Hi, I'd like you to start on a battery-powered tracked load carrier that takes heavy equipment up and down stairs. The buyers are tool-hire firms, who rent it to people installing safes, switch cabinets and battery racks. Today that's four people and a lot of bad backs. We'd build about 200 a year. Build cost should stay under €4,000, with little money in tooling. Hire firms repair things themselves, so worn parts and motors must change with hand tools.

It has to carry 400 kg on flights of up to 35 degrees, typically with steps 175 mm high and 250 mm deep. Most loads stand about 1.5 m tall, some only a metre, and they run from 250 to 600 mm deep. The machine must fit a staircase 750 mm wide and weigh under 75 kg empty, so two people can lift it into a van. On the flight it shouldn't need more than four seconds a step. Make it 24 V, to suit the chargers they own; reckon on 580 W and 40 minutes of running per charge.

One person should run it on the stairs without carrying any of the load, with the controls and a stop in reach wherever they stand. If the power goes or the stop is hit, it stays put. People will lean on the handlebar with 400 N and haul up on a lower handhold with 300 N, so both must take that. It'll cross wet yards and then finished floors: no rust, no black marks.

**Design reasoning**

**Where the weight falls**

The tracks touch a flight only at the nosings. With 175 × 250 steps these lie √(175² + 250²) = 305 mm apart. Just after the tail leaves a nosing, the lowest support is 305 mm up the track from the idlers. The weight line must meet the tracks further up than that, or the machine goes over backwards. This settles more of the layout than strength does.

A fixed sloping deck is the cheap layout: no hinge, no actuator. But the load arrives upright, and somebody has to lower and raise it. With the deck at 12° and the load's centre 706 mm ahead of the hinge, 400 kg makes 2.77 kN m, which is about 1.8 kN at a handlebar 1.5 m up. That isn't a one-person job, so the platform tilts under power, from 12° to 60° to the chassis.

I hinge it behind the idlers. A 1.5 m load, 250 deep, has its centre about 780 mm up the rails. On 35°, deck down, that centre is 621 mm ahead of the idlers and 448 above the tracks' underside, so its line lands at 621 − 448 × tan 35° = 307 mm. The chassis' own weight moves it a little further in.

Deeper loads put the centre further downhill and must ride higher. At 600 deep, by the same sum, the centre has to sit about 965 up the rails, and lifting 400 kg there takes about 16 kN. The actuator gives 15. So there is a load chart: 400 kg up to 350 deep, 350 kg at 500, 300 kg at 600, each with a narrow band for the height of its centre. At 600 that band is only 3 mm, too little to set by hand. A metre-high load, or a 1.5 m one more than 250 deep, is drawn up the deck and hung in two straps round a cross bar.

**Lifting the deck**

With the deck down, the actuator's lever about the hinge is 208 mm. The 1.5 m load needs 2.77 / 0.208 = 13.3 kN plus the platform's share, so a 10 kN actuator won't do. I buy a 15 kN electric one with 300 mm of stroke, a holding brake and a position potentiometer. Hydraulics would give more force but bring a pump and oil onto finished floors.

In that position the push lies only 11° off the deck's plane. I therefore lay the lug beam, 100 × 40 × 4, flat behind the deck, so that it bends about its stiff axis. At 15 kN with pinned ends it sees 40 MPa along the deck plus 14 across it, against about 110 that I allow in aluminium softened by welding. Each hinge pin takes about 7 kN at 11.4 mm from the rail: 80 N m, or about 205 MPa in 15.85 mm of 42CrMo4.

The platform is aluminium because of the 75 kg limit. Rails, deck and lug beam in steel of the same sections would add 9 kg and put the machine 3 kg over. The rails are extruded, 30 × 50, with 4 mm front and back walls and 2 mm sides. I estimate 93 MPa in them with the rated load, to be confirmed with strain gauges.

The toe plate stays steel. Upright, a 600-deep load bears on the plate's edge, 250 mm out, so with 400 kg its heel sees 3,924 N × 250 mm. Over a section of 374 × 6 that makes 437 MPa, and even S355 would yield. I make the plate 10 mm thick, which adds 4 kg: 157 MPa at rest, so S355 also holds jolts of twice the load. It's bent round a 20 mm radius, as S355 this thick may crack round a smaller one. Its weight, behind the idlers, draws the weight line back 5 mm, so the load chart's lower limits sit 5 to 10 mm higher than a 6 mm plate would allow.

**Two drives in a raised nose**

The nose rises at 35° to meet the first step. A loaded machine of 469 kg needs 469 × 9.81 × sin 35° = 2.6 kN; I allow 3.2 kN with track friction. On a 22-tooth sprocket, cord radius 49 mm, that is 78 N m a side. A single motor would need clutches or brakes to steer, so each track gets its own: 250 W, 3,000 rpm, 160:1, 98 N m rated and 147 peak. The track runs at 0.096 m/s, or 3.2 s a step. Each motor lies along the nose behind a right-angle gearbox, because motor and brake are 137 mm long and the gearing over 100: in one line across the box they'd need more than the 211 mm that each side has.

A spring-applied brake of 1 N m on each motor holds 160 N m at the sprocket; the slope asks 65. The stop button cuts the brakes' current and opens the main contactor, whatever the controller is doing.

The sprocket and the 50 mm return roller are small for a toothed belt with steel cords. I take a moulded track on aramid cords, in non-marking rubber, and expect it to wear; how long it lasts on such small wheels is to be tested. Polyethylene guides back it, with ends that reach in under the wheels.

**Frames for 200 a year**

Cast side frames would be stiff, but their patterns and machining don't suit this volume or budget. I use laser-cut plates and sawn tubes, welded in jigs: S355 inner plates, steel beams, and aluminium outer plates that unscrew to release the track. Shafts and pins are turned, the covers folded, and the pod's housing is sintered in nylon, so it needs no mould. Gearmotors, actuator, battery, joystick and floor wheels are bought.

**The operator's end**

With the deck down, the handlebar is only about 300 mm above the track plane, useless for steering. So joystick and stop button sit in a pod that slides off its saddle and is held in the hand, on a coiled lead. The battery's lead is tied along a frame member, clear of the nosings; all three leads enter the drive box through one grommet.

On the approach the deck waits at 26°, then goes fully down once the flat run is on the second nosing. At the top landing the tracks creep while the deck keeps 47° to the level, and the operator rocks the machine over the edge. An accelerometer and the potentiometer feed these rules.

**Putting it together**

The weldments are coated first. Then come drives, guides, wheels, tracks and outer plates, followed by hinge arms, gearmotors and drive box. The platform is pinned on, then the actuator, then the handlebar. With the box out of the way, a gearmotor comes off by two M8 screws, its track still in place.

**Check against the brief**

- 400 kg on 35°: to be tested. A 1.5 m load 250 deep passes on paper by only 2 mm, 307 against 305, before the chassis' own weight helps. That's too little: tracks and floor wheels must reach further back, by a length still to be worked out.
- Loads to 600 deep: missed. Over 250 deep, even a 1.5 m load stands too low and must be drawn up the deck, which needs the winch named below. Above 350 deep the payload falls, to 300 kg at 600, and there the centre's height has only 3 mm of room, so loads that deep stay off the stairs until the tracks are longer. The longer tracks must be sized to bring back 400 kg.
- Metre-high loads: missed, the straps to be tested. The cross bar holds them within the chart, but drawing 400 kg up a 12° deck takes 0.8 kN plus friction, and the machine has no winch. It needs one, hand-driven and braked.
- 750 mm staircase: met, 642 over the grips.
- Under 75 kg: met as drawn, open with the changes still to come. I budgeted 57; the pieces add up to about 69, which leaves 6 for longer tracks, legs, winch and powered tipping.
- Four seconds a step: met, 3.2.
- 24 V: met, but whether the firms' own chargers suit the lithium pack is to be tested. 580 W for 40 minutes: met on paper. It takes 387 Wh, 3 more than 16 Ah would give, so the pack has 18 Ah, or 432 Wh. That holds for a new pack; one that has lost more than a tenth falls short, so a larger pack or an age for changing it must be settled. The pack's own board stops overcharging, and a regulator on the power board holds the firms' chargers to the 3 A that the charging socket is wired for. A full charge takes about six hours.
- Staying put: the brakes meet it on the flight, 160 N m against 65 at each sprocket, and the actuator's own brake holds the deck. The tracks' grip isn't shown: friction alone would need a coefficient of tan 35° = 0.70, so the cleats' hold on wet and rounded nosings is to be tested. At the top landing it's missed, as the operator balances the machine by hand. Self-locking powered legs, still to be worked out and tested, must hold it there.
- 400 N on the handlebar: the tube meets it, 107 MPa at full reach with the deck down, where 6061-T6 yields at about 240. The friction lock is to be tested.
- 300 N on the grab loop: 42 N m, which needs 2.3 kN of clamping at each lever; to be tested.
- One operator, with controls and stop in reach: the pod gives the reach; the landing routine is to be tested with the legs in place.
- No rust: met where it shows. Most steel is painted or zinc-plated. The actuator's pins, the circlips, the spring pins and the socket screws get zinc flake, as blackening alone would rust in a wet yard; the clamping levers' studs and the pod's ball plunger are stainless. Keys, dowels, shim rings, bearings and, inside the drive box, the gearboxes' cases stay bare and need grease. The drive box is vented, so no hosing; splash is to be tested.
- No black marks: met by the non-marking tracks; the floor wheels' rubber is to be tested.
- Hand-tool repair: met. Tracks and gearmotors unscrew. The hinge bushes and wheel bearings are pressed in, so spare arms and wheels come with these fitted. The hinge pins are a close fit in the rails, reamed after welding, and held by locking nuts; glued in, they would keep the arms from coming off. Their close-fitting ends pass through the bushes, which are reamed after pressing, and the arms' screws are tightened only once the pins are in. To change a sprocket, a small puller draws the bearing outside it.
- €4,000: not costed. Laser-cut weldments, sawn tube and bought drives serve it. Little money in tooling: not shown, as the rails' extrusion die and the track's mould still have to be priced.

The worst weakness is that nothing senses where the load sits. A load too low or too deep overturns the machine on a steep flight, and so does driving over the top edge with the deck down. Load-sensing hinge and actuator pins, read at two deck angles to find the centre's height too, must bar such loads from the stairs, and edge sensors must stop the tracks. Nor does it pick loads off the floor: the toe stays about 160 mm up, so the machine is tipped by hand to a load on skids, and the heaviest need two people. Powered tipping has to be worked out.

The model below doesn't have the longer tracks, set-back floor wheels, winch, legs, sensors or powered tipping yet. All of them hold up its release, and weight must be summed again, and cost for the first time.

design.py (build123d, millimetres) builds the pieces and their assembly, and ends with product, the parts list, where each made piece names the folder of its shop programs. Its other words: bodies: what moves as one, the first standing still; joins: how the copies of a body hold; joints: a tree, each at 0 in the pose drawn; stops: copies that meet at the end of a range; loops: pins that close a linkage; couples: gears, screws, belts and cables; followers: pushed along until they touch; rolls: how it runs on the floor; springs: their two ends; cables: drawn only; order: each copy with the way it comes from, and how far; show: about six seconds of the product at work; along: threaded on before the wire is fixed; bends: pressed aside as the other moves; carries: the load of its use; yearly: how many are made in a year; spec: the ratings, loads, sizes and flows of such a product; drives: what moves each axis; tools: tool points with their payload. Part 1 of 4:

FILE: design.py
"""Tracked stair-climbing load carrier for kg. x runs from the front idlers to the raised nose."""
import math
from functools import cache

from build123d import *


SIDES = (-1, 1)  # near, far

# ---- Track run
AXLE_Z = 58  # also the radius over the cleats
BEND_X = 713
NOSE_ANGLE, NOSE_RUN = 35, 256
ROLLER_AT, ROLLER_D = (687, 144), 50
TRACK_W, CLEATS, CLEAT_H, CLEAT_FOOT, CLEAT_TOP = 48, 84, 4.5, 18, 12
TOOTH_PITCH, TRACK_TEETH, SPROCKET_TEETH = 14, 160, 22  # HTD 14M
CORD_R = SPROCKET_TEETH * TOOTH_PITCH / (2 * math.pi)
SPROCKET_D, GAP_R, TIP_R = 95.2, 4.7, 1.6  # HTD 14M pulley: outside, groove and tip radius
WHEEL_D, TOOTH_R, ROOT_R = 83.2, 4.45, 1.4  # the plain wheels run on the belt's teeth: their radius and root fillet
WHEEL_BORE, WHEEL_PLAY, WHEEL_PRESS = 29, 0.4, 0.09

# ---- Track beams
INNER_Y, INNER_T, BEAM_GAP, OUTER_T = 211, 3, 52, 3
GAP_Y = INNER_Y + INNER_T
TRACK_Y, OUTER_Y = GAP_Y + BEAM_GAP / 2, GAP_Y + BEAM_GAP
FACE_Y = OUTER_Y + OUTER_T
PLATE_R = 49
GUARD_T, GUARD_X, GUARD_TOP, GUARD_LOW, GUARD_LOBE = 1.5, (4, 654), 133, 100, 7
GUARD_PLAY = 0.3  # on each side, for two coats of powder and the brake's tolerance
GUARD_IN, GUARD_OUT = INNER_Y - GUARD_PLAY, FACE_Y + GUARD_PLAY
GUARD_SCREWS = [(11 + 318 * k, 94) for k in range(3)]
CHEEK_SCREWS = [(768, 165), (848, 222), (928, 267)]
NOSE_GUARD = [(657, 136), (657, 190, 29), (732, 166, 50), (908, 294, 60), (962, 275)]  # its outside
TUBE_W, TUBE_H, TUBE_WALL, TUBE_INSET, TUBE_MITRE = 50, 20, 1.5, 12, 25
GUIDE_H, GUIDE_RAMP, GUIDE_FLOOR, GUIDE_PILOT = 14, (10, 3), 7, 3.3  # the guides reach in under the wheels, so a nosing always finds the track backed
BEAM_FROM, BEAM_L, BEAM_HOLES = 29, 660, [30 + 150 * k for k in range(5)]
NOSE_FROM, NOSE_L, NOSE_HOLES = -232, 200, (30, 170)  # along the nose from the drive axis
TIE_X, TIE_D, TIE_TAP, TIE_HOLE = [126 + 164 * k for k in range(4)], 12, 16, 20  # posts that hold the outer plate to the beam
AXLE_D, AXLE_BOLT, AXLE_PAD_D, AXLE_PAD_T, PAD_T = 15, 10, 30, 10, 8
TENSION_X, TENSION_W, TENSION_T, ANCHOR_X = (-16, 68), 25, 11, 58
TENSION_POCKET, TENSION_TRAVEL, TENSION_SEAT, TENSION_SCREW_Y = 9, (-4, 6), -15, 4.5
ANCHOR_D, ANCHOR_DEPTH, ANCHOR_SINK = 12, 18, 6

# ---- Cross members: front face x, underside z, length in x, height, wall
FRONT_TUBE = (200, 30, 30, 30, 2)
MIDDLE_TUBE = (302, 20, 60, 40, 2)
REAR_TUBE = (693, 36, 40, 40, 1.5)
STRINGER_Y, STRINGER_W, STRINGER_H, STRINGER_Z = 120, 25, 20, 38
STRINGER_TIE_X, STRINGER_TIE_W = (500, 580), 4.8  # they hold the battery's lead on the far stringer, clear of the nosings
FORK_T, FORK_Y, FORK_R = 6, 14.5, 17

# ---- Hinge arms
HINGE_AT = (-85, 145)
ARM_T, ARM_R = 6, 23
ARM_Y = INNER_Y - PAD_T - ARM_T
ARM_BOLTS = [(x, z) for x in (86, 166) for z in (31, 71)]
ARM_DOWELS, DOWEL_D, DOWEL_L = [(x, 51) for x in (86, 166)], 10, 16  # they put the two hinges in line and take the arms' moment
ARM_OPENING = (126, 51, 48, 36)  # x, z, length, height; gives way to the first tie screw
BUSH_D, BUSH_FLANGE_D, JOURNAL_D, HINGE_HEAD_D, HINGE_HEAD_H = 20, 27, 16, 22, 4
FLANGE_NUT = (15, 11.4, 21.8, 1.5)  # DIN 6927 M10: across flats, height, the flange and its edge
HINGE_PLAY, JOURNAL_PLAY = 0.8, 0.15  # on each side, between two weldments; on the diameter, so a bush may lean half a degree

# ---- Drive, by distance from the middle plane
HOUSING_D, HOUSING_Y, HOUSING_SPIGOT, FLANGE_PCD, FLANGE_SCREW = 73, 196, 44, 58, 6
BEARING_Y, HUB_Y, END_BEARING_Y = 198, (220, 255), 259
SHAFT_Y, SHAFT_D, SEAT_D, COLLAR_D, END_D = 154, 20, 25, 27, 15
HUB_KEY, GEAR_KEY = (8, 7, 32, 4, 237.5), (6, 6, 40, 3.5, 176)  # DIN 6885: width, height, length, depth in the shaft, middle
CUP_D, CUP_SPIGOT, CUP_BORE = 40, 32, 23
GEARBOX_D, GEARBOX_Y, GEARBOX_FLANGE_Y, GEARBOX_NECK, OUTPUT_D = 68, 58, 185, 60, 36
GEAR_PAD, GEAR_PAD_S, GEAR_SCREW_T = (20, 70, 10), -48, 26  # the gearbox's torque arm is screwed to it from inside the box
MOTOR_Y, MOTOR_D, MOTOR_L, BRAKE_D, BRAKE_L, RATIO = 84, 72, 108, 56, 29, 160

# ---- Drive box, along and square to the nose from the drive axis
BOX_T, BOX_W, BOX_FRONT, BOX_END, BOX_FLOOR, BOX_TOP = 1.5, 420, -225, 45, -42, 43
BOX_CHAMFER = 27  # keeps the end's lower corner 10 inside the cleats, so the tracks meet a riser first
LID_W, LID_RIDGE, LID_ANGLE, LID_LIP = 416, 4, 20, 14  # it slides in with 1.2 to each nose cheek
LEDGE_W, LEDGE_T, LEDGE_PITCH, LEDGE_END = 16, 3, 160, 8
LEDGE_Y, LID_SCREW_S, FLOOR_SCREW_S = INNER_Y - LEDGE_W / 2, -165, -212
CABLE_SLOT, PLUG_AT = (28, 29, 56, 16), (184, 29)  # y, height, length, width
CABLE_ENTRY = {"actuator": (12, 7.5), "pod": (26, 4.6), "battery": (41, 10)}  # y and diameter of each lead in the slot
VENT_Y, VENT_W, FLOOR_VENT, END_VENT = [132 + 8 * k for k in range(7)], 3, (-130, 60), (2, 20)  # middle and length
FUSE_AT, FUSE_PITCH, CONTACTOR_AT, CONTACTOR_PITCH, FOOT_T = (-212, 50), 66, (-190, -22), 46, 3
CONTACTOR_D, CONTACTOR_H, STUD_PITCH, STUD_H = 36, 46, 18, 12
BOARD, BOARD_S, STANDOFF_L, BOARD_T = (170, 100), -72, 10, 1.6
BOARD_HOLES = [(x, y) for x in (-79, -11, 35, 79) for y in (-44, 44)]
SOCKETS = {"near motor": (-34, -38), "actuator": (12, -38), "far motor": (58, -38), "battery": (-62, 22), "to contactor": (-78, 2), "from contactor": (-78, -16),
           "coil": (-64, 41), "charger": (-49, 41), "switch": (-36, 41), "near brake": (-23, 41), "far brake": (1, 41), "pod": (20, 41),
           "deck angle": (68, 41)}  # on the power board
HEAT_BAR, HEAT_BAR_AT, HEAT_BAR_HOLES = (140, 25, 6), (BOARD_S + 12, -20), (-50, 50)
SWITCH_AT, SOCKET_AT = (-36, 2), (36, 2)

# ---- Platform: u up the rails, n out of the deck
TILT = 49.5
PAYLOAD, LOAD_U, FLIGHT = 400, 780, 35  # kg, where its centre rides on stairs, and their steepest slope
RAIL_L, RAIL_W, RAIL_H, RAIL_WALL, RAIL_OUT = 1176, 30, 50, 2, 185.5
RAIL_FLANGE = 4  # the rails' front and back walls, sized for the softened metal at the welds
RAIL_IN, RAIL_Y, RAIL_N = RAIL_OUT - RAIL_W, RAIL_OUT - RAIL_W / 2, -RAIL_H / 2
HINGE_U, TOE_SCREW_U, BOSS_D, BOSS_WELD, FOOT_U = 26, 125, 20, 1.5, -3
RAIL_FROM, HINGE_BORE_L, HINGE_HOLE = 48, 26, 10.5  # each rail's foot is a solid boss up to here
BOSS_SPIGOT_L, BOSS_SPIGOT_PLAY = 8, 0.2
FOOT_BAR_U, TOP_BAR_U, FOOT_BAR_H, CROSS_BAR_WALL = 112, 968, 20, 3
LUG_BEAM_U, LUG_BEAM_W, LUG_BEAM_H, LUG_BEAM_WALL = 860, 100, 40, 4  # lies flat behind the deck, so the actuator bends it about its stiff axis
RIB_U, RIB_W = (285, 505, 680), 20  # under the deck
DECK_T, DECK_SLOT = 2, 3
DECK_SIDE_SLOTS, DECK_END_SLOT = [(180, 412), (442, 696), (730, 926)], (18, 124)
BATTERY_Y, HOLDER_SCREW_U = 40, (391, 434, 492)
BATTERY, BATTERY_U = (160, 120, 74), 330  # behind the deck, away from the motors' heat; it unlatches by hand
HOLDER_U, HOLDER_W, HOLDER_T, HOLDER_FOOT = (312, 502), 70, 12, 48
HOLDER_LUG_U, HOLDER_LUG_L = (355, 460), 10  # the pack drops over these and slides down onto the contacts
TOE_W, TOE_DEPTH, TOE_T, TOE_U, TOE_TOP, TOE_BEND, TOE_CHEEK_T = 374, 250, 10, 22, 114, 20, 3
TOE_SEAM = (60, 98)  # the cheeks are welded to the toe plate here only, which leaves the heel free of notches
TOE_RIB_U, TOE_RIB_T, TOE_RIB_LOW, TOE_RIB_DEEP = 104, 6, 14, 32  # behind the toe plate, shallow over the wheels
TOE_HOOK_Y, TOE_HOOK_U, TOE_HOOK_DEEP, TOE_HOOK_PLAY = 144, (70, 128), 36, 0.5  # the heel bears on the rails, the hooks pull on the foot bar
TOE_BUSH = (12, 8.2, 6)  # lets the toe float between its screws, with 1.5 of play to each rail
FLOOR_WHEEL_AT, FLOOR_WHEEL_Y, FLOOR_WHEEL_D, FLOOR_WHEEL_W, FLOOR_HUB_L = (62, -85), 120, 160, 36, 44
BRACKET_T, FLOOR_AXLE_D = 6, 20
FLOOR_AXLE_BORE, FLOOR_AXLE_PLAY, DISTANCE_TUBE = 14, 0.5, (25, 21)

# ---- Actuator
BASE_PIN, TOP_PIN, PIN_D, EYE_W = (328, 95), (925, -62), 12, 28
LUG_R = 18
PIN_PLAY = 0.22  # takes up what welding leaves between a fork's two holes
RETRACTED, STROKE = 515, 300  # tilts of 12 to 60 degrees
ACT_BASE, ACT_SEAM, ACT_GEAR, ACT_MOTOR, ACT_TUBE, ACT_CAP = 26, 62, 96, 260, 418, 449  # from the base pin
ACT_TUBE_W, ACT_ROD_D, ACT_HALF, ACT_REACH, ACT_GLAND_Y = 42, 27, 38, 156, -54
ACT_FLUTE_L, ACT_BREATHER, ACT_CAP_SCREW, WIPER_D, WIPER_H = 24, (-25, -49), 16, 34, 3

# ---- Handlebar, its lock and the grab loop
BAR_D, BAR_WALL, BAR_R, BAR_FOOT_U, BAR_KNEE_U = 25, 2.5, 60, 920, 1476
BAR_CORNER = (1023, 445, 1176)
GRIP_D, GRIP_U, GRIP_GAP = 32, 1425, 17
CAP_H, CAP_SPIGOT, CAP_SCREW_U = 16, 22, 1164
SLIDER_BASE, SLIDER_L, SLIDER_PIN = 6, 114, 14
LOCK_U, CHANNEL_W, CHANNEL_H, CHANNEL_T, CHANNEL_N = 1148, 40, 20, 3, -17
LOCK_BLOCK, LOCK_SCREW_Y, LOCK_SCREW_N, LOCK_ROD_D = (33.6, 64, 30), 22, -29, 10
ROD_GUIDE, ROD_GUIDE_Y, ROD_GUIDE_SCREW = (33.6, 32, 17), 118, 10
SPINDLE_TIP_N, SPINDLE_CONE_N, SPINDLE_ANGLE, KNOB_N = -15, -23.5, 20, -54
HUB_U, HUB_D, HUB_L, FRICTION_T, LOOP_HUB_D, LOOP_HUB_L = 1136, 48, 24, 1.5, 52, 25
HUB_RECESS, FRICTION_RING = (40, 8), (47, 33)
LOOP_HUB_Y = RAIL_OUT + HUB_L + FRICTION_T
LOOP_Y = LOOP_HUB_Y + LOOP_HUB_L / 2
LOOP_D, LOOP_WALL, LOOP_R, LOOP_REACH, LOOP_FROM, LOOP_PIN, LOOP_ANGLE = 20, 2, 50, 140, 8, 17, 12
LEVER_ANGLES = (14, -80)

# ---- Joystick pod, from the top of its cover at the stick
POD_TILT, POD_DROP, POD_X, POD_W, POD_WALL = 13, 88, (-93, 38), 68, 2.5
POD_SEAM, POD_FLOOR, POD_BOTTOM, POD_BOWL_D = -14, -25, -64, 62
POD_AXIS = POD_X[1] - POD_W / 2
POD_SCREWS = [(x, y) for x in (-69, -22) for y in (-25, 25)]
POD_BOARD, POD_BOARD_X, POD_BOARD_Z = (54, 40), -54, -16.5
POD_BOARD_HOLES = [(-22, -15), (22, 15)]
POD_SOCKETS = {"lead": (8, -14), "stick": (22, -6), "keypad": (3, 14), "stop": (22, 5)}  # on the pod's board
COIL_D, COIL_PITCH, LEAD_D = 15, 7.5, CABLE_ENTRY["pod"][1]
COIL_LINE, PLUG_FOOT, PLUG_L = [(868, 50, 1105), (749, 50, 1029), (712, 50, 478)], (683, 32, 130), 70
STICK_HOLE, STICK_SCREWS, STICK_PIVOT = 36, [(0, -22), (0, 22)], -2
STOP_Z, STOP_FACE, LEAD_X = -44, 31, -42
CLAMP_L, CLAMP_W, CLAMP_LOW, CLAMP_SPLIT, CLAMP_SCREW = 50, 30, 18, 1, 19
POD_PLATE_W, POD_PLATE_T = 172, 3
CLAMP_SINK, POD_PLATE_SCREWS = 5.5, [(k * CLAMP_SCREW, k * 10) for k in SIDES]
SHOE_L, SHOE_W, SHOE_PLAY = 37, 38, 0.3  # the pod slides off its saddle to the rear, and is held in the hand on stairs
GROOVE_DROP, GROOVE_W, GROOVE_DEPTH = 3, 3, 2.5  # in both sides of the saddle
DETENT_AT, DIMPLE_D = (-CLAMP_SCREW, 8), 2.4

UP = (Align.CENTER, Align.CENTER, Align.MIN)
DOWN = (Align.CENTER, Align.CENTER, Align.MAX)


def sin(a):
    return math.sin(math.radians(a))


def cos(a):
    return math.cos(math.radians(a))


def tan(a):
    return math.tan(math.radians(a))


def at(frame, *point):
    """A point of a frame, in the product's coordinates."""
    return list((frame * Pos(*point)).position)


def way(frame, *direction):
    return list(Vector(at(frame, *direction)) - frame.position)


# ---- Frames
DRIVE_AT = (BEND_X + NOSE_RUN * cos(NOSE_ANGLE), AXLE_Z + NOSE_RUN * sin(NOSE_ANGLE))
NOSE = Pos(DRIVE_AT[0], 0, DRIVE_AT[1]) * Rot(0, -NOSE_ANGLE, 0)
DECK = Pos(HINGE_AT[0], 0, HINGE_AT[1]) * Rot(0, -TILT, 0) * Pos(-HINGE_U, 0, -RAIL_N)
ACT_WAY = Vector(at(DECK, TOP_PIN[0], 0, TOP_PIN[1])) - Vector(BASE_PIN[0], 0, BASE_PIN[1])
ACT = Plane((BASE_PIN[0], 0, BASE_PIN[1]), x_dir=(ACT_WAY.Z, 0, -ACT_WAY.X), z_dir=ACT_WAY).location
LOOP = Pos(*at(DECK, HUB_U, 0, RAIL_N)) * Rot(0, -LOOP_ANGLE, 0)
CLAMP = Pos(BAR_CORNER[0], 0, BAR_CORNER[2]) * Rot(0, -POD_TILT, 0)
POD = CLAMP * Pos(-POD_AXIS, 0, POD_DROP)


def nose(s, t):
    """A point along and square to the nose, seen from the side."""
    return tuple(at(NOSE, s, 0, t)[::2])


def flat(side, y, t, x=0, z=0):
    """Place of a plate that stands along the product, from y to y + t off the middle."""
    return Plane((x, -y if side < 0 else y + t, z), x_dir=(1, 0, 0), z_dir=(0, -1, 0)).location


def outward(side, x, y, z):
    return Plane((x, side * y, z), x_dir=(1, 0, 0), z_dir=(0, side, 0)).location


def inward(side, x, y, z):
    return Plane((x, side * y, z), x_dir=(1, 0, 0), z_dir=(0, -side, 0)).location


# ---- Sketch helpers
def corner(a, b, c, r):
    """Start, middle and end of the arc that rounds the corner b."""
    u, v = (a - b).normalized(), (c - b).normalized()
    half = u.get_angle(v) / 2
    return b + u * (r / tan(half)), b + (u + v).normalized() * (r / sin(half) - r), b + v * (r / tan(half))


def chain(stops, closed):
    """Edges through single points and three-point arcs."""
    edges = []
    for k, stop in enumerate(stops):
        if len(stop) == 3:
            edges.append(Edge.make_three_point_arc(*stop))
        after = stops[(k + 1) % len(stops)][0]
        if (closed or k < len(stops) - 1) and (after - stop[-1]).length > 1e-6:
            edges.append(Edge.make_line(stop[-1], after))
    return Wire(edges)


def outline(points):
    """A face through corners (x, y) or (x, y, radius)."""
    if sum(a[0] * b[1] - b[0] * a[1] for a, b in zip(points, points[1:] + points[:1])) < 0:
        points = points[::-1]
    v = [Vector(*p[:2]) for p in points]
    return Face(chain([corner(v[k - 1], v[k], v[(k + 1) % len(v)], p[2]) if len(p) > 2 else (v[k],) for k, p in enumerate(points)], True))


def oblong(w, h, r):
    return outline([(-w / 2, -h / 2, r), (w / 2, -h / 2, r), (w / 2, h / 2, r), (-w / 2, h / 2, r)])


def six_sided(across):
    return outline([(across / 2 / cos(30) * cos(a), across / 2 / cos(30) * sin(a)) for a in range(0, 360, 60)])


def beside(points, t):
    """The line that runs t to the right of a line with rounded corners."""
    v = [Vector(*p[:2]) for p in points]
    normals = [Vector((b - a).Y, -(b - a).X).normalized() for a, b in zip(v, v[1:])]
    result = []
    for k, p in enumerate(points):
        a, b = normals[max(k - 1, 0)], normals[min(k, len(normals) - 1)]
        q = v[k] + (a + b) * (t / (1 + a.dot(b)))
        result.append((q.X, q.Y, p[2] + math.copysign(t, a.cross(b).Z)) if len(p) > 2 else (q.X, q.Y))
    return result


def strip(points, t):
    """Section of a bent sheet whose metal lies to the right of the line."""
    return outline(points + beside(points, t)[::-1])


def bent_path(points, r):
    v = [Vector(*p) for p in points]
    return chain([(v[0],), *[corner(*v[k - 1:k + 2], r) for k in range(1, len(v) - 1)], (v[-1],)], False)


def plate(shape, t, holes=()):
    """A flat piece with round holes (x, y, d)."""
    with BuildPart() as part:
        with BuildSketch():
            add(shape)
            for x, y, d in holes:
                with Locations((x, y)):
                    Circle(d / 2, mode=Mode.SUBTRACT)
        extrude(amount=t)
    return part.part


def turned(profile):
    """A round piece from its half section (radius, z)."""
    with BuildPart() as part:
        with BuildSketch(Plane.XZ):
            add(outline(profile))
        revolve(axis=Axis.Z)
    return part.part


def ring_profile(od, bore, length, c=0.5):
    r, b = od / 2, bore / 2
    return [(b + c, 0), (r - c, 0), (r, c), (r, length - c), (r - c, length), (b + c, length), (b, length - c), (b, c)]


def ring(od, bore, length):
    return turned([(bore / 2, 0), (od / 2, 0), (od / 2, length), (bore / 2, length)])


def tube_corner(wall):
    return min(1.5 * wall, 3)


def box_tube(w, h, wall, length, holes=()):
    """Tube along x, w wide in y and h high in z, with holes (x, d) in its underside."""
    with BuildPart() as part:
        with BuildSketch(Plane.YZ):
            RectangleRounded(w, h, tube_corner(wall))
            if tube_corner(wall) > wall:
                RectangleRounded(w - 2 * wall, h - 2 * wall, tube_corner(wall) - wall, mode=Mode.SUBTRACT)
            else:
                Rectangle(w - 2 * wall, h - 2 * wall, mode=Mode.SUBTRACT)
        extrude(amount=length)
        for x, d in holes:
            with Locations((x, 0, -h / 2)):
                Cylinder(d / 2, wall + 1, align=UP, mode=Mode.SUBTRACT)
    return part.part


def round_tube(path, od, bore):
    with BuildPart() as part:
        with BuildSketch(Plane(path @ 0, z_dir=path % 0)):
            Circle(od / 2)
            Circle(bore / 2, mode=Mode.SUBTRACT)
        sweep(path=path)
    return part.part


# ---- Chassis
GUIDE_TOP, TUBE_Y = GUIDE_H - WHEEL_D / 2, GAP_Y + TUBE_W / 2
TUBE_Z = AXLE_Z + GUIDE_TOP + TUBE_H / 2
FLANGE_HOLES = [(FLANGE_PCD / 2 * cos(a), FLANGE_PCD / 2 * sin(a)) for a in (45, 135, 225, 315)]
GEAR_PAD_HOLES = [(0, k * GEAR_SCREW_T) for k in SIDES]
GEAR_SCREWS = [(GEAR_PAD_S, t) for _, t in GEAR_PAD_HOLES]


def side_plate(t, holes):
    low, high = AXLE_Z - PLATE_R, AXLE_Z + PLATE_R
    rim = [(-PLATE_R, low, PLATE_R), (BEND_X + PLATE_R * tan(NOSE_ANGLE / 2), low, PLATE_R), (*nose(PLATE_R, -PLATE_R), PLATE_R),
           (*nose(PLATE_R, PLATE_R * tan(15)), PLATE_R), nose(PLATE_R * cos(30), PLATE_R * sin(30)), (*nose(49, 44), 5), (*nose(32, 67), 8),
           (*nose(-198, 67), 20), (ROLLER_AT[0] - 24, 176, 20), (ROLLER_AT[0] - 24, high, 3), (-PLATE_R, high, PLATE_R)]
    with BuildSketch() as shape:
        add(outline(rim))
        with Locations((sum(TENSION_TRAVEL) / 2, AXLE_Z)):
            SlotCenterToCenter(TENSION_TRAVEL[1] - TENSION_TRAVEL[0], AXLE_D + 0.3, mode=Mode.SUBTRACT)
    return plate(shape.sketch, t, [(ANCHOR_X, AXLE_Z, 6.6), (BEND_X, AXLE_Z, 10.5), (*ROLLER_AT, 10.5),
                                   *[(*p, 4) for p in GUARD_SCREWS + CHEEK_SCREWS], *holes])


def make_inner_plate():
    return side_plate(INNER_T, [(*DRIVE_AT, HOUSING_SPIGOT + 0.2), *[(*nose(*p), FLANGE_SCREW + 0.6) for p in FLANGE_HOLES], *[(*p, 9) for p in ARM_BOLTS],
                                *[(x, TUBE_Z, 6.6) for x in TIE_X]])


def make_outer_plate():
    return side_plate(OUTER_T, [(*DRIVE_AT, CUP_SPIGOT + 0.2)])


def guide_tube(length, holes):
    """Backs a guide that runs from x = 0 to length; its ends are mitred to clear the wheels."""
    h, top = TUBE_H / 2, TUBE_INSET + TUBE_H * tan(TUBE_MITRE)
    with BuildPart() as part:
        add(box_tube(TUBE_W, TUBE_H, TUBE_WALL, length, [(x, GUIDE_PILOT) for x in holes]))
        with BuildSketch(Plane.XZ):
            add(outline([(TUBE_INSET, -h), (length - TUBE_INSET, -h), (length - top, h), (top, h)]))
        extrude(amount=TUBE_W, both=True, mode=Mode.INTERSECT)
    return part.part


def make_beam_tube():
    with BuildPart() as part:
        add(guide_tube(BEAM_L, BEAM_HOLES))
        with Locations(*[Plane.XZ * Pos(x - BEAM_FROM, 0) for x in TIE_X]):
            Hole(TIE_D / 2 + 0.25)
    return part.part


def tie_post_profile():
    """z = 0 bears on the inner plate; the other end has a weld chamfer."""
    r = TIE_D / 2
    return [(0, 0), (r - 0.5, 0), (r, 0.5), (r, BEAM_GAP - 1.5), (r - 1.5, BEAM_GAP), (0, BEAM_GAP)]


def make_tie_post():  # tapped M6
    with BuildPart() as part:
        add(turned(tie_post_profile()))
        with Locations(Rot(180, 0, 0)):
            add(blind_tap(6, 5, TIE_TAP, TIE_HOLE), mode=Mode.SUBTRACT)
    return part.part


def make_nose_tube():
    return guide_tube(NOSE_L, NOSE_HOLES)


def make_front_cross_tube():
    return box_tube(*FRONT_TUBE[2:], 2 * INNER_Y)


def make_middle_cross_tube():
    return box_tube(*MIDDLE_TUBE[2:], 2 * INNER_Y)


def make_rear_cross_tube():
    return box_tube(*REAR_TUBE[2:], 2 * INNER_Y)


STRINGER_X = MIDDLE_TUBE[0] + MIDDLE_TUBE[2]


def make_stringer():
    return box_tube(STRINGER_W, STRINGER_H, TUBE_WALL, REAR_TUBE[0] - STRINGER_X)


def make_stringer_tie():
    """Round a stringer and the battery's lead on top of it"""
    w, h, r, top = STRINGER_W / 2, STRINGER_H, tube_corner(TUBE_WALL), STRINGER_H + CABLE_ENTRY["battery"][1]
    rim = [(-w, 0, r), (w, 0, r), (w, h, r), (3, top, 3), (-3, top, 3), (-w, h, r)]
    with BuildSketch() as shape:
        add(Face(outline(rim).outer_wire().offset_2d(1.2)))
        add(outline(rim), mode=Mode.SUBTRACT)
    return plate(shape.sketch, STRINGER_TIE_W)


def make_fork_plate():
    """Stands on the front and middle cross tubes and carries the actuator's lower pin."""
    foot, (x, z) = MIDDLE_TUBE[1] + MIDDLE_TUBE[3], BASE_PIN
    rim = [(FRONT_TUBE[0] + 4, foot), (STRINGER_X - 4, foot), (x + FORK_R - 2, z + FORK_R, FORK_R), (FRONT_TUBE[0] + 22, z + FORK_R + 8, 20)]
    with BuildSketch() as shape:
        add(outline(rim))
    return plate(shape.sketch, FORK_T, [(x, z, PIN_D)])


def make_arm_pad():
    (x0, z0), (x1, z1) = ARM_BOLTS[0], ARM_BOLTS[-1]
    rim = [(x0 - 12, z0 - 12, 10), (x1 + 12, z0 - 12, 10), (x1 + 12, z1 + 12, 10), (x0 - 12, z1 + 12, 10)]
    with BuildSketch() as shape:
        add(outline(rim))
        with Locations(ARM_OPENING[:2]):
            RectangleRounded(*ARM_OPENING[2:], 10, mode=Mode.SUBTRACT)
    return plate(shape.sketch, PAD_T, [*[(*p, 8) for p in ARM_BOLTS], *[(*p, DOWEL_D) for p in ARM_DOWELS]])


def make_axle_pad():
    return plate(Circle(AXLE_PAD_D / 2), AXLE_PAD_T, [(0, 0, AXLE_BOLT)])


def make_gear_pad():  # tapped M8
    return plate(oblong(*GEAR_PAD[:2], 5), GEAR_PAD[2], [(*p, 8) for p in GEAR_PAD_HOLES])


def make_box_ledge():
    a, w = LEDGE_PITCH + LEDGE_END, LEDGE_W / 2
    return plate(outline([(-LEDGE_END, -w), (a, -w), (a, w), (-LEDGE_END, w)]), LEDGE_T, [(0, 0, 4), (LEDGE_PITCH, 0, 4)])


ARM_WINDOWS = [[(-65, 151, 4), (-42, 151, 4), (-44, 131, 4), (-65, 136, 4)],
               [(-27, 149, 5), (-3, 149, 5), (-6, 119, 5), (-30, 123, 5)],  # the floor axle draws out through this one
               [(11, 148, 5), (34, 148, 5), (28, 110, 5), (5, 116, 5)],
               [(51, 148, 10), (75, 148, 10), (68, 100, 8), (44, 106, 8)],
               [(96, 145, 9), (146, 122, 12), (160, 94, 5), (88, 94, 8)]]


def make_hinge_arm():
    x, z = HINGE_AT
    rim = [(x - ARM_R, z + ARM_R, ARM_R), (x - ARM_R, z - ARM_R * tan(37.5), ARM_R), (71, z - ARM_R * tan(37.5) - (71 - x + ARM_R) * tan(15), 8),
           (71, 14, 12), (186, 14, 12), (186, 106, 60), (122, z + ARM_R, 90)]
    with BuildSketch() as shape:
        add(outline(rim))
        for window in ARM_WINDOWS:
            add(outline(window), mode=Mode.SUBTRACT)
        with Locations(ARM_OPENING[:2]):
            RectangleRounded(*ARM_OPENING[2:], 10, mode=Mode.SUBTRACT)
    return plate(shape.sketch, ARM_T, [(x, z, BUSH_D), *[(*p, 9) for p in ARM_BOLTS], *[(*p, DOWEL_D) for p in ARM_DOWELS]])


CHEEK_OUT = TOE_W / 2 + TOE_CHEEK_T
BUSH_FLANGE = ARM_Y - CHEEK_OUT - HINGE_PLAY


def hinge_bush_profile():  # the bore is reamed to size after pressing, so the pin's close-fitting end can pass
    b, r, f, top = JOURNAL_D / 2, BUSH_D / 2 + 0.02, BUSH_FLANGE_D / 2, BUSH_FLANGE + ARM_T
    return [(b + 0.4, 0), (f - 0.5, 0), (f, 0.5), (f, BUSH_FLANGE), (r, BUSH_FLANGE), (r, top - 0.5), (r - 0.5, top), (b + 0.4, top), (b, top - 0.4), (b, 0.4)]


def make_hinge_bush():
    return turned(hinge_bush_profile())


JOURNAL_L = ARM_Y + ARM_T + HINGE_PLAY - RAIL_OUT
HINGE_SHANK, HINGE_RUNOUT, PIN_SOCKET = RAIL_W + FLANGE_NUT[1] + 3, 2.3, (6, 5)


def hinge_pin_profile():
    """z = 0 lies in the rail's outer face. A nut on the M10 end draws the shoulder onto the floor of the boss's bore; the thread runs out in that floor's plain hole."""
    fit, j, h, top = JOURNAL_D / 2 - 0.01, (JOURNAL_D - JOURNAL_PLAY) / 2, HINGE_HEAD_D / 2, JOURNAL_L + HINGE_HEAD_H
    return [(0, -HINGE_SHANK), (4, -HINGE_SHANK), (5, 1 - HINGE_SHANK), (5, -HINGE_BORE_L), (fit - 0.6, -HINGE_BORE_L), (fit, 0.6 - HINGE_BORE_L),
            (fit, 0), (j, 0), (j, JOURNAL_L), (h, JOURNAL_L), (h, top - 2), (h - 3, top), (0, top)]


def socket_pin(profile):
    """A turned pin with a drilled and broached hexagon socket in its head."""
    top = profile[-1][1]
    with BuildPart() as part:
        add(turned(profile))
        with BuildSketch(Plane.XY.offset(top)):
            RegularPolygon(PIN_SOCKET[0] / 2, 6, major_radius=False)
        extrude(amount=-PIN_SOCKET[1], mode=Mode.SUBTRACT)
        with Locations((0, 0, top)):
            Hole(PIN_SOCKET[0] / 2, PIN_SOCKET[1] + 2)
    return part.part


def make_hinge_pin():
    return socket_pin(hinge_pin_profile())


def beam_guard_line():
    w, low = (GUARD_OUT - GUARD_IN) / 2 + GUARD_T, GUARD_SCREWS[0][1] - GUARD_LOBE
    return [(-w, low), (-w, GUARD_TOP, 2 * GUARD_T), (w, GUARD_TOP, 2 * GUARD_T), (w, low)]


def make_beam_guard():
    """Channel over the top run; its own y runs along the beam."""
    with BuildPart() as part:
        with BuildSketch(Plane.XZ.offset(-GUARD_X[1])):
            add(strip(beam_guard_line(), GUARD_T))
        extrude(amount=GUARD_X[1] - GUARD_X[0])
        with BuildSketch(Plane.YZ):
            with Locations((GUARD_X[0], GUARD_LOW)):
                Rectangle(GUARD_X[1] - GUARD_X[0], GUARD_TOP, align=(Align.MIN, Align.MIN))
            for x, z in GUARD_SCREWS:
                with Locations((x, z + GUARD_LOBE)):
                    SlotCenterToCenter(2 * GUARD_LOBE, 2 * GUARD_LOBE, rotation=90)
            with Locations(*GUARD_SCREWS):
                Circle(2.25, mode=Mode.SUBTRACT)
        extrude(amount=BEAM_GAP, both=True, mode=Mode.INTERSECT)
    return part.part


def make_nose_cheek():
    x, z = ROLLER_AT
    rim = [(NOSE_GUARD[0][0], 108, 2), *NOSE_GUARD[1:], nose(47, 30), (*nose(2, 50), 30), (x + 13, nose(-238, 50)[1], 2), (x + 13, z + 14, 13), (x - 13, z + 14, 13), (x - 13, 108, 2)]
    return plate(outline(rim), GUARD_T, [(*p, 4.5) for p in CHEEK_SCREWS])


def make_nose_strip():
    with BuildPart() as part:
        with BuildSketch(Plane.XZ):
            add(strip(NOSE_GUARD, GUARD_T))
        extrude(amount=(GUARD_OUT - GUARD_IN) / 2, both=True)
    return part.part


# ---- Running gear
def track_run():
    """The cord line: for each wheel its centre, its radius (negative where the track's back bears), and the angles at which the track meets and leaves it."""
    wheels = [((0, AXLE_Z), CORD_R), ((BEND_X, AXLE_Z), CORD_R), (DRIVE_AT, CORD_R), (ROLLER_AT, CORD_R - AXLE_Z - ROLLER_D / 2)]
    heads = []
    for (a, ra), (b, rb) in zip(wheels, wheels[1:] + wheels[:1]):
        heads.append((math.atan2(b[1] - a[1], b[0] - a[0]) - math.asin((rb - ra) / math.dist(a, b))) % (2 * math.pi))
    return [(Vector(*c), r, heads[k - 1], heads[k] + 2 * math.pi * (k == 0)) for k, (c, r) in enumerate(wheels)]


def on_wheel(centre, r, head, out=0):
    return centre + Vector(math.sin(head), -math.cos(head)) * (r + out)


@cache
def track_spans():
    run = track_run()
    run = run[2:] + run[:2]  # from the sprocket on
    return [(c, r, a, b, (on_wheel(*after[:3]) - on_wheel(c, r, b)).length) for (c, r, a, b), after in zip(run, run[1:] + run[:1])]


TRACK_L = sum(r * (b - a) + straight for _, r, a, b, straight in track_spans())


def on_track(s, out):
    """The point s along the cord line and out to its outside."""
    s %= TRACK_L
    for c, r, a, b, straight in track_spans():
        if s <= r * (b - a):
            return on_wheel(c, r, a + s / r, out)
        s -= r * (b - a)
        if s <= straight + 1e-6:
            return on_wheel(c, r, b, out) + Vector(math.cos(b), math.sin(b)) * s
        s -= straight


def arc(centre, r, a, b):
    """Start, middle and end of an arc from the angle a to b."""
    return tuple(Vector(*centre) + Vector(cos(k), sin(k)) * r for k in (a, (a + b) / 2, b))


def tooth_arcs():
    """One HTD 14M tooth with its root fillets, as (along the cord line, outward from it)."""
    middle, root = WHEEL_D / 2 + TOOTH_R - CORD_R, SPROCKET_D / 2 + 0.1 - ROOT_R - CORD_R
    a = math.degrees(math.asin((root - middle) / (TOOTH_R + ROOT_R)))
    aside = (TOOTH_R + ROOT_R) * cos(a)
    return [arc((-aside, root), ROOT_R, 90, -a), arc((0, middle), TOOTH_R, 180 - a, 360 + a), arc((aside, root), ROOT_R, 180 + a, 90)]


def make_track():
    """Moulded rubber track with aramid cords, made for small wheels and for bending both ways: HTD 14M teeth inside, cleats outside."""
    tip, outside = AXLE_Z - CORD_R, []
    for k in range(CLEATS):
        s = (k + 0.3) * TRACK_L / CLEATS
        outside += [(on_track(s - CLEAT_FOOT / 2, tip - CLEAT_H),), *[(on_track(s + d * CLEAT_TOP / 2, tip),) for d in (-1, 1)], (on_track(s + CLEAT_FOOT / 2, tip - CLEAT_H),)]
    inside = [[on_track(k * TRACK_L / TRACK_TEETH + p.X, p.Y) for p in span] for k in range(TRACK_TEETH) for span in tooth_arcs()]
    with BuildPart() as part:
        with BuildSketch():
            add(Face(chain(outside, True), [chain(inside, True)]))
        extrude(amount=TRACK_W / 2, both=True)
    return part.part


BEARING_6202, BEARING_6004, BEARING_6902 = (15, 35, 11, 21.4), (20, 42, 12, 27), (15, 28, 7, 19.2)  # bore, outside, width, over the inner ring
SHIM_T = 1
WHEEL_SEAT = (BEAM_GAP - WHEEL_PLAY) / 2 - SHIM_T - BEARING_6202[2]


def wheel_profile(d):
    """The shim rings and side plates keep the bearings in their seats."""
    r, w, seat = d / 2, TRACK_W / 2, (BEARING_6202[1] - WHEEL_PRESS) / 2
    half = [(WHEEL_BORE / 2, WHEEL_SEAT), (seat, WHEEL_SEAT), (seat, w - 0.6), (seat + 0.6, w), (r - 1, w), (r, w - 1)]
    return [(x, -z) for x, z in half] + half[::-1]


def make_track_wheel():
    return turned(wheel_profile(WHEEL_D))


def make_return_roller():
    return turned(wheel_profile(ROLLER_D))


def axle_sleeve_profile():
    return ring_profile(AXLE_D - 0.02, 10.5, BEAM_GAP, 0.4)


def make_axle_sleeve():
    return turned(axle_sleeve_profile())


IDLER_AXLE_L = FACE_Y - INNER_Y + 2 * TENSION_POCKET - 0.6
IDLER_AXLE_HOLES = [IDLER_AXLE_L / 2 + k * ((FACE_Y - INNER_Y) / 2 + TENSION_SCREW_Y) for k in SIDES]


def idler_axle_profile():
    r = AXLE_D / 2 - 0.01
    return [(0, 0), (r - 0.5, 0), (r, 0.5), (r, IDLER_AXLE_L - 0.5), (r - 0.5, IDLER_AXLE_L), (0, IDLER_AXLE_L)]


def make_idler_axle():
    with BuildPart() as part:
        add(turned(idler_axle_profile()))
        with BuildSketch(Plane.YZ):
            with Locations(*[(0, z) for z in IDLER_AXLE_HOLES]):
                Circle(2.5)  # M5 for the tension screws
        extrude(amount=AXLE_D, both=True, mode=Mode.SUBTRACT)
    return part.part


def anchor_post_profile():
    """M6 in each end."""
    *rim, last = ring_profile(ANCHOR_D, 6, BEAM_GAP, 0.4)
    return rim + [(3, BEAM_GAP - ANCHOR_DEPTH), (2.5, BEAM_GAP - ANCHOR_DEPTH), (2.5, ANCHOR_DEPTH), (3, ANCHOR_DEPTH), last]


def make_anchor_post():
    return turned(anchor_post_profile())


def tensioner_outline():
    with BuildSketch() as shape:
        with Locations((sum(TENSION_X) / 2, 0)):
            SlotOverall(TENSION_X[1] - TENSION_X[0], TENSION_W)
        with Locations((TENSION_SEAT, 0)):
            Rectangle(5, TENSION_W, align=(Align.MAX, Align.CENTER), mode=Mode.SUBTRACT)
    return shape.sketch


def tensioner_pocket():
    with BuildSketch() as shape:
        with Locations((sum(TENSION_TRAVEL) / 2, 0)):
            SlotCenterToCenter(TENSION_TRAVEL[1] - TENSION_TRAVEL[0], AXLE_D + 0.3)
    return shape.sketch


def make_tensioner():
    """The idler axle ends in its pocket; a screw through its front end draws the axle forward."""
    with BuildPart() as part:
        add(plate(tensioner_outline(), TENSION_T))
        extrude(tensioner_pocket(), amount=TENSION_POCKET, mode=Mode.SUBTRACT)
        with Locations((ANCHOR_X, 0, TENSION_T)):
            CounterBoreHole(3.3, 5.5, ANCHOR_SINK)
        with Locations(Plane((TENSION_SEAT, 0, TENSION_SCREW_Y), z_dir=(-1, 0, 0))):
            Hole(2.75, 10)
    return part.part


def guide(length, holes):
    """Polyethylene slide under a tube; each end is a wedge with a ramp. z = 0 lies on the tube."""
    run, tip = GUIDE_RAMP[0], GUIDE_H - GUIDE_RAMP[1]
    with BuildPart() as part:
        with BuildSketch(Plane.XZ):
            add(outline([(tip, 0), (length - tip, 0), (length, tip), (length - run, GUIDE_H), (run, GUIDE_H), (0, tip)]))
        extrude(amount=TRACK_W / 2, both=True)
        with Locations(*[(x, 0, GUIDE_H) for x in holes]):
            CounterBoreHole(2.25, 4.5, GUIDE_H - GUIDE_FLOOR)
    return part.part


def make_long_guide():
    return guide(BEAM_L, BEAM_HOLES)


def make_short_guide():
    return guide(NOSE_L, NOSE_HOLES)


# ---- Track drive; z is the distance from the product's middle plane
SHAFT_END_Y = FACE_Y


def drive_shaft_profile():
    """Gearbox and sprocket slide on; both bearing seats are k5."""
    r, tight, seat, end = SHAFT_D / 2 - 0.01, SHAFT_D / 2 + 0.005, SEAT_D / 2 - 0.01, END_D / 2 + 0.005
    collar, groove = BEARING_Y + BEARING_6004[2], HUB_Y[1]
    return [(0, SHAFT_Y), (r - 0.8, SHAFT_Y), (r, SHAFT_Y + 0.8), (r, BEARING_Y - 1), (tight, BEARING_Y), (tight, collar),
            (COLLAR_D / 2, collar), (COLLAR_D / 2, HUB_Y[0]), (seat, HUB_Y[0]),
            (seat, groove), (11.95, groove), (11.95, groove + 1.3), (seat, groove + 1.3), (seat, END_BEARING_Y - 1.3), (seat - 0.5, END_BEARING_Y - 0.8),
            (9.5, END_BEARING_Y - 0.8), (9.5, END_BEARING_Y), (end, END_BEARING_Y), (end, SHAFT_END_Y - 0.5), (end - 0.5, SHAFT_END_Y), (0, SHAFT_END_Y)]


SHAFT_KEYS = [(SEAT_D, HUB_KEY), (SHAFT_D, GEAR_KEY)]


def blind_tap(d, core, depth, hole):
    """What a tapped blind hole takes out, down from z = 0."""
    return turned([(0, 0), (d / 2, 0), (d / 2, -depth), (core / 2, -depth), (core / 2, -hole), (0, -hole - 0.3 * core)])


def make_drive_shaft():
    with BuildPart() as part:
        add(turned(drive_shaft_profile()))
        for d, (w, _, length, depth, middle) in SHAFT_KEYS:
            with BuildSketch(Plane.YZ.offset(d / 2 - depth)):
                with Locations((0, middle)):
                    SlotOverall(length, w, rotation=90)
            extrude(amount=2 * depth, mode=Mode.SUBTRACT)
    return part.part


SPROCKET_RECESS, KEYWAY_TO = (75, 46), 15.8
SPROCKET_HOLES, SPROCKET_HOLE_PCD, SPROCKET_HOLE_D = 5, 62, 13


def sprocket_profile():
    a, b, r, bore = TRACK_Y - TRACK_W / 2, TRACK_Y + TRACK_W / 2, SPROCKET_D / 2, SEAT_D / 2
    inner, outer = (d / 2 for d in SPROCKET_RECESS)
    return [(bore + 0.5, HUB_Y[0]), (inner, HUB_Y[0]), (inner, a), (r - 0.5, a), (r, a + 0.5), (r, b - 0.5), (r - 0.5, b), (outer, b), (outer, HUB_Y[1]),
            (bore + 0.5, HUB_Y[1]), (bore, HUB_Y[1] - 0.5), (bore, HUB_Y[0] + 0.5)]


def gap_arcs(inset=0):
    """The tooth gap on the x axis, or a line inset from its flanks: tip radius, groove, tip radius. All three centres lie on one circle."""
    r = SPROCKET_D / 2 - TIP_R
    a = 2 * math.degrees(math.asin((GAP_R + TIP_R) / 2 / r))
    return [arc((r * cos(a), r * sin(a)), TIP_R + inset, a, a / 2 - 90), arc((r, 0), GAP_R - inset, 90 + a / 2, 270 - a / 2),
            arc((r * cos(a), -r * sin(a)), TIP_R + inset, 90 - a / 2, -a)]


def make_sprocket():
    arcs = gap_arcs()
    gap = Face(chain([*arcs, (arcs[-1][-1] * 1.1,), (arcs[0][0] * 1.1,)], True))
    with BuildPart() as part:
        add(turned(sprocket_profile()))
        with BuildSketch(Plane.XY.offset(GAP_Y)):
            with PolarLocations(0, SPROCKET_TEETH):
                add(gap)
            with PolarLocations(SPROCKET_HOLE_PCD / 2, SPROCKET_HOLES, start_angle=180):
                Circle(SPROCKET_HOLE_D / 2)
            Rectangle(KEYWAY_TO, HUB_KEY[0], align=(Align.MIN, Align.CENTER))
        extrude(amount=BEAM_GAP, mode=Mode.SUBTRACT)
    return part.part


def bearing_housing_profile():
    r, seat, spigot, floor = HOUSING_D / 2, BEARING_6004[1] / 2, HOUSING_SPIGOT / 2, BEARING_Y + BEARING_6004[2]
    return [(seat + 0.5, HOUSING_Y), (r - 0.5, HOUSING_Y), (r, HOUSING_Y + 0.5), (r, INNER_Y), (spigot, INNER_Y), (spigot, GAP_Y - 0.5), (spigot - 0.5, GAP_Y),
            (18, GAP_Y), (18, floor), (seat, floor), (seat, HOUSING_Y + 0.5)]


def make_bearing_housing():  # tapped M6
    with BuildPart() as part:
        add(turned(bearing_housing_profile()))
        with Locations(*[(*p, INNER_Y) for p in FLANGE_HOLES]):
            Hole(FLANGE_SCREW / 2)
    return part.part


def bearing_cup_profile():
    """The end bearing floats in it, so the outer plate comes off by hand."""
    r, seat, spigot, top = CUP_D / 2, BEARING_6902[1] / 2 + 0.005, CUP_SPIGOT / 2, FACE_Y + 1
    return [(seat + 0.4, END_BEARING_Y), (r - 0.5, END_BEARING_Y), (r, END_BEARING_Y + 0.5), (r, OUTER_Y), (spigot, OUTER_Y), (spigot, top - 0.6), (spigot - 0.6, top),
            (CUP_BORE / 2, top), (CUP_BORE / 2, OUTER_Y + 0.4), (seat, OUTER_Y + 0.4), (seat, END_BEARING_Y + 0.4)]


def make_bearing_cup():
    return turned(bearing_cup_profile())


MOTOR_AXIS = Plane((-GEARBOX_NECK, 0, MOTOR_Y), x_dir=(0, 0, 1), z_dir=(-1, 0, 0))
CARRIER_D, CARRIER_Y, SUN_D, PINION_D = 56, (SHAFT_Y - 14, SHAFT_Y + 10), 16, 14

def output_profile(play=0):
    """Hub, last planet carrier, and the stages before it as one spindle"""
    sun, carrier, hub, (a, b) = SUN_D / 2 + play, CARRIER_D / 2 + play, OUTPUT_D / 2 + play, CARRIER_Y
    return [(0, MOTOR_Y - 10 - play), (sun, MOTOR_Y - 10 - play), (sun, a - play), (carrier, a - play), (carrier, b + play), (hub, b + play), (hub, HOUSING_Y), (0, HOUSING_Y)]


def make_gearbox():
    """A bevel stage and three planetary stages. Its spigot centres it and closes the bearing's seat; its arm takes the torque"""
    r, spigot, (w, h, t) = GEARBOX_D / 2, BEARING_6004[1] / 2 - 0.02, GEAR_PAD
    with BuildPart() as part:
        add(turned([(0, GEARBOX_Y), (r - 2, GEARBOX_Y), (r, GEARBOX_Y + 2), (r, GEARBOX_FLANGE_Y), (HOUSING_D / 2, GEARBOX_FLANGE_Y), (HOUSING_D / 2, HOUSING_Y),
                    (spigot, HOUSING_Y), (spigot, BEARING_Y - 0.5), (spigot - 0.5, BEARING_Y), (19, BEARING_Y), (19, HOUSING_Y), (0, HOUSING_Y)]))
        with BuildSketch(Plane.XY.offset(GEARBOX_FLANGE_Y)):  # torque arm
            add(outline([(0, -h / 2), (0, h / 2), (GEAR_PAD_S - w / 2, h / 2, 5), (GEAR_PAD_S - w / 2, -h / 2, 5)]))
        extrude(amount=HOUSING_Y - GEARBOX_FLANGE_Y)
        with BuildSketch(Plane.XY.offset(HOUSING_Y)):  # its foot
            with Locations((GEAR_PAD_S, 0)):
                RectangleRounded(w, h, 5)
        extrude(amount=INNER_Y - t - HOUSING_Y)
        with Locations(MOTOR_AXIS):
            Cylinder(MOTOR_D / 2, 4, align=DOWN)
            Cylinder(18, GEARBOX_NECK, align=DOWN)
            Hole(PINION_D / 2 + 0.5, GEARBOX_NECK)
        add(turned(output_profile(0.1)), mode=Mode.SUBTRACT)
        with Locations(*[(*p, INNER_Y) for p in GEAR_SCREWS]):
            Hole(4.5, INNER_Y - GEARBOX_FLANGE_Y)
    return part.part


def make_gearbox_output():
    deep = HOUSING_Y - SHAFT_Y + 2
    with BuildPart() as part:
        add(turned(output_profile()))
        with Locations((0, 0, HOUSING_Y)):
            CounterSinkHole(SHAFT_D / 2, SHAFT_D / 2 + 0.8, deep, 90)
            Box(12.8, GEAR_KEY[0], deep, align=(Align.MIN, Align.CENTER, Align.MAX), mode=Mode.SUBTRACT)
    return part.part


def make_motor_stator():
    r = MOTOR_D / 2
    return turned([(5.05, 0), (r, 0), (r, 8), (r - 1, 8), (r - 1, MOTOR_L - 20), (r, MOTOR_L - 20), (r, MOTOR_L - 2), (r - 2, MOTOR_L), (4.05, MOTOR_L),
                   (4.05, MOTOR_L - 9), (24, MOTOR_L - 9), (24, 9), (5.05, 9)])


def make_motor_rotor():
    """Armature with commutator, on one shaft with the bevel pinion"""
    tip, r = SUN_D / 2 + 1 - GEARBOX_NECK, PINION_D / 2
    return turned([(0, tip), (r, tip), (r, -12), (5, -12), (5, 12), (19, 12), (23.5, 20), (23.5, 72), (19, 80), (12, 80), (12, 96), (4, 96),
                   (4, MOTOR_L + 14), (0, MOTOR_L + 14)])


def make_brake_body():
    r = BRAKE_D / 2
    return turned([(22, 0), (r, 0), (r, BRAKE_L - 1), (r - 1, BRAKE_L), (7.5, BRAKE_L), (7.5, 5.1), (22, 5.1)])


def make_brake_disc():
    return turned([(4, 0.1), (20, 0.1), (20, 5), (7, 5), (7, 10), (4, 10)])


# ---- Drive box
BOX_BEND = 2 * BOX_T
WALL_TOP = BOX_TOP - BOX_T
LID_END = (BOX_END + BOX_T, BOX_TOP - (BOX_END + BOX_T - LID_RIDGE) * tan(LID_ANGLE))
TRAY_LINE = [(BOX_END, LID_END[1] - 4), (BOX_END, BOX_FLOOR + BOX_CHAMFER, BOX_BEND), (BOX_END - BOX_CHAMFER, BOX_FLOOR, BOX_BEND),
             (BOX_FRONT, BOX_FLOOR, BOX_BEND), (BOX_FRONT, WALL_TOP)]
LID_LINE = [(BOX_FRONT, BOX_TOP), (LID_RIDGE, BOX_TOP, BOX_BEND), (*LID_END, BOX_BEND), (LID_END[0], LID_END[1] - LID_LIP)]
FLOOR_TOP = BOX_FLOOR + BOX_T
LID_SCREWS = [(LID_SCREW_S + k * LEDGE_PITCH, s * LEDGE_Y) for s in SIDES for k in (0, 1)]
FLOOR_SCREWS = [(FLOOR_SCREW_S + k * LEDGE_PITCH, s * LEDGE_Y) for s in SIDES for k in (0, 1)]
FUSE_HOLES, CONTACTOR_HOLES = [(0, k * FUSE_PITCH / 2) for k in SIDES], [(k * CONTACTOR_PITCH / 2, 0) for k in SIDES]
FOOT_SCREWS = [(s + a, y + b) for (s, y), holes in ((FUSE_AT, FUSE_HOLES), (CONTACTOR_AT, CONTACTOR_HOLES)) for a, b in holes]
BOARD_POSTS = [(BOARD_S + x, y) for x, y in BOARD_HOLES]
HEAT_BAR_SCREWS = [(HEAT_BAR_AT[0] + x, HEAT_BAR_AT[1]) for x in HEAT_BAR_HOLES]


def make_box_tray():
    with BuildPart() as part:
        with BuildSketch(Plane.XZ):
            add(strip(TRAY_LINE, BOX_T))
        extrude(amount=BOX_W / 2, both=True)
        with BuildSketch(Plane.XY.offset(BOX_FLOOR)):
            with Locations(*FLOOR_SCREWS):
                Circle(2.5)
            with Locations(*[(FLOOR_VENT[0], s * y) for s in SIDES for y in VENT_Y]):
                SlotOverall(FLOOR_VENT[1], VENT_W)
            with Locations(*FOOT_SCREWS, *HEAT_BAR_SCREWS):
                Circle(2.25)
            with Locations(*BOARD_POSTS):
                Circle(2.1)  # clinch standoffs
        extrude(amount=BOX_T, mode=Mode.SUBTRACT)
        with BuildSketch(Plane.YZ.offset(BOX_FRONT)):
            with Locations(CABLE_SLOT[:2]):
                SlotOverall(*CABLE_SLOT[2:])
            with Locations(PLUG_AT):
                Circle(5)
        extrude(amount=BOX_T, mode=Mode.SUBTRACT)
        with BuildSketch(Plane.YZ.offset(BOX_END)):
            with Locations(SWITCH_AT):
                Circle(10)
            with Locations(SOCKET_AT):
                Circle(8.1)
            with Locations(*[(s * y, END_VENT[0]) for s in SIDES for y in VENT_Y]):
                SlotOverall(END_VENT[1], VENT_W, rotation=90)
        extrude(amount=-BOX_T, mode=Mode.SUBTRACT)
    return part.part


def make_box_lid():
    with BuildPart() as part:
        with BuildSketch(Plane.XZ):
            add(strip(LID_LINE, BOX_T))
        extrude(amount=LID_W / 2, both=True)
        with Locations(*[(*p, BOX_TOP) for p in LID_SCREWS]):
            Hole(2.5, 2 * BOX_T)
    return part.part


def make_contactor():
    """Sealed can on a foot, with two M5 studs"""
    with BuildPart() as part:
        add(plate(oblong(CONTACTOR_PITCH + 12, CONTACTOR_D + 2, 12), FOOT_T, [(*p, 4.5) for p in CONTACTOR_HOLES]))
        Cylinder(CONTACTOR_D / 2, CONTACTOR_H, align=UP)
        with Locations(*[(0, k * STUD_PITCH / 2, CONTACTOR_H) for k in SIDES]):
            Cylinder(2.5, STUD_H, align=UP)
    return part.part


def make_fuse_holder():
    """MIDI holder with its cover"""
    with BuildPart() as part:
        add(plate(oblong(18, FUSE_PITCH + 12, 4), FOOT_T, [(*p, 4.5) for p in FUSE_HOLES]))
        with BuildSketch():
            RectangleRounded(18, 52, 3)
        extrude(amount=24)
    return part.part


def make_power_board():
    return plate(oblong(*BOARD, 3), BOARD_T, [(*p, 3.2) for p in BOARD_HOLES])


def make_heat_bar():
    return plate(oblong(*HEAT_BAR[:2], 3), HEAT_BAR[2], [(x, 0, 4) for x in HEAT_BAR_HOLES])


def make_thermal_pad():  # the board squeezes it by a sixth
    return plate(Rectangle(*HEAT_BAR[:2]), STANDOFF_L - BOX_T - HEAT_BAR[2] + 0.5)


def make_box_grommet():
    """Grips each of the three leads; the box's wall lies below z = 0."""
    y, _, length, width = CABLE_SLOT
    with BuildPart() as part:
        for grow, z, h in ((4, 0, 1.5), (0, -BOX_T, BOX_T), (4, -BOX_T - 1.5, 1.5)):
            with BuildSketch(Plane.XY.offset(z)):
                SlotOverall(length + grow, width + grow)
            extrude(amount=h)
        for lead_y, d in CABLE_ENTRY.values():
            with Locations((lead_y - y, 0)):
                Hole(d / 2)
    return part.part


def make_blanking_plug():
    return turned([(0, 1.5), (6.5, 1.5), (6.5, 0), (5, 0), (5, -BOX_T), (6.5, -BOX_T), (5, -BOX_T - 2), (0, -BOX_T - 2)])


def make_main_switch():
    with BuildPart() as part:
        add(turned([(0, 4.4), (8.3, 3), (8.3, 2), (11.5, 1.4), (11.5, 0), (10, 0), (10, -14), (0, -14)]))
        with Locations((0, -3.5, -14), (0, 3.5, -14)):
            Box(4.8, 0.8, 8, align=DOWN)
    return part.part


# ---- Platform
RAIL_SECTION = [(RAIL_W, RAIL_H, 3), (RAIL_W - 2 * RAIL_WALL, RAIL_H - 2 * RAIL_FLANGE, 0.5)]  # outside and hollow: width, height, corner
BOSS_SPIGOT = [size - 2 * BOSS_SPIGOT_PLAY for size in RAIL_SECTION[1][:2]] + [2]


def rail(side):
    with BuildPart() as part:
        with BuildSketch(Plane.YZ.offset(RAIL_FROM)):
            RectangleRounded(*RAIL_SECTION[0])
            RectangleRounded(*RAIL_SECTION[1], mode=Mode.SUBTRACT)
        extrude(amount=RAIL_L - RAIL_FROM)
        with Locations((CAP_SCREW_U, 0, -RAIL_H / 2)):
            Cylinder(2, RAIL_FLANGE + 1, align=UP, mode=Mode.SUBTRACT)
        with Locations(Plane.XZ * Pos(TOE_SCREW_U, 0)):
            Hole(BOSS_D / 2)
        with Locations(inward(side, LOCK_U, -RAIL_W / 2, 0)):
            Hole(LOCK_ROD_D / 2 + 0.25, 2 * RAIL_WALL)
    return part.part


def make_near_rail():
    return rail(-1)


def make_far_rail():
    return rail(1)


def make_foot_bar():
    return box_tube(RAIL_W, FOOT_BAR_H, CROSS_BAR_WALL, 2 * RAIL_IN)


def make_cross_bar():
    return box_tube(RAIL_W, RAIL_H, CROSS_BAR_WALL, 2 * RAIL_IN)


def make_lug_beam():
    return box_tube(LUG_BEAM_W, LUG_BEAM_H, LUG_BEAM_WALL, 2 * RAIL_IN)


def make_deck_rib():
    return box_tube(RIB_W, RIB_W, RAIL_WALL, 2 * RAIL_IN)


# Face of the top channel (-1: the lower) and y of each screw: four in the lock block, two in each rod guide
LOCK_SCREWS = [(k, s * LOCK_SCREW_Y) for k in SIDES for s in SIDES] + [(-1, s * ROD_GUIDE_Y + k * ROD_GUIDE_SCREW) for s in SIDES for k in SIDES]
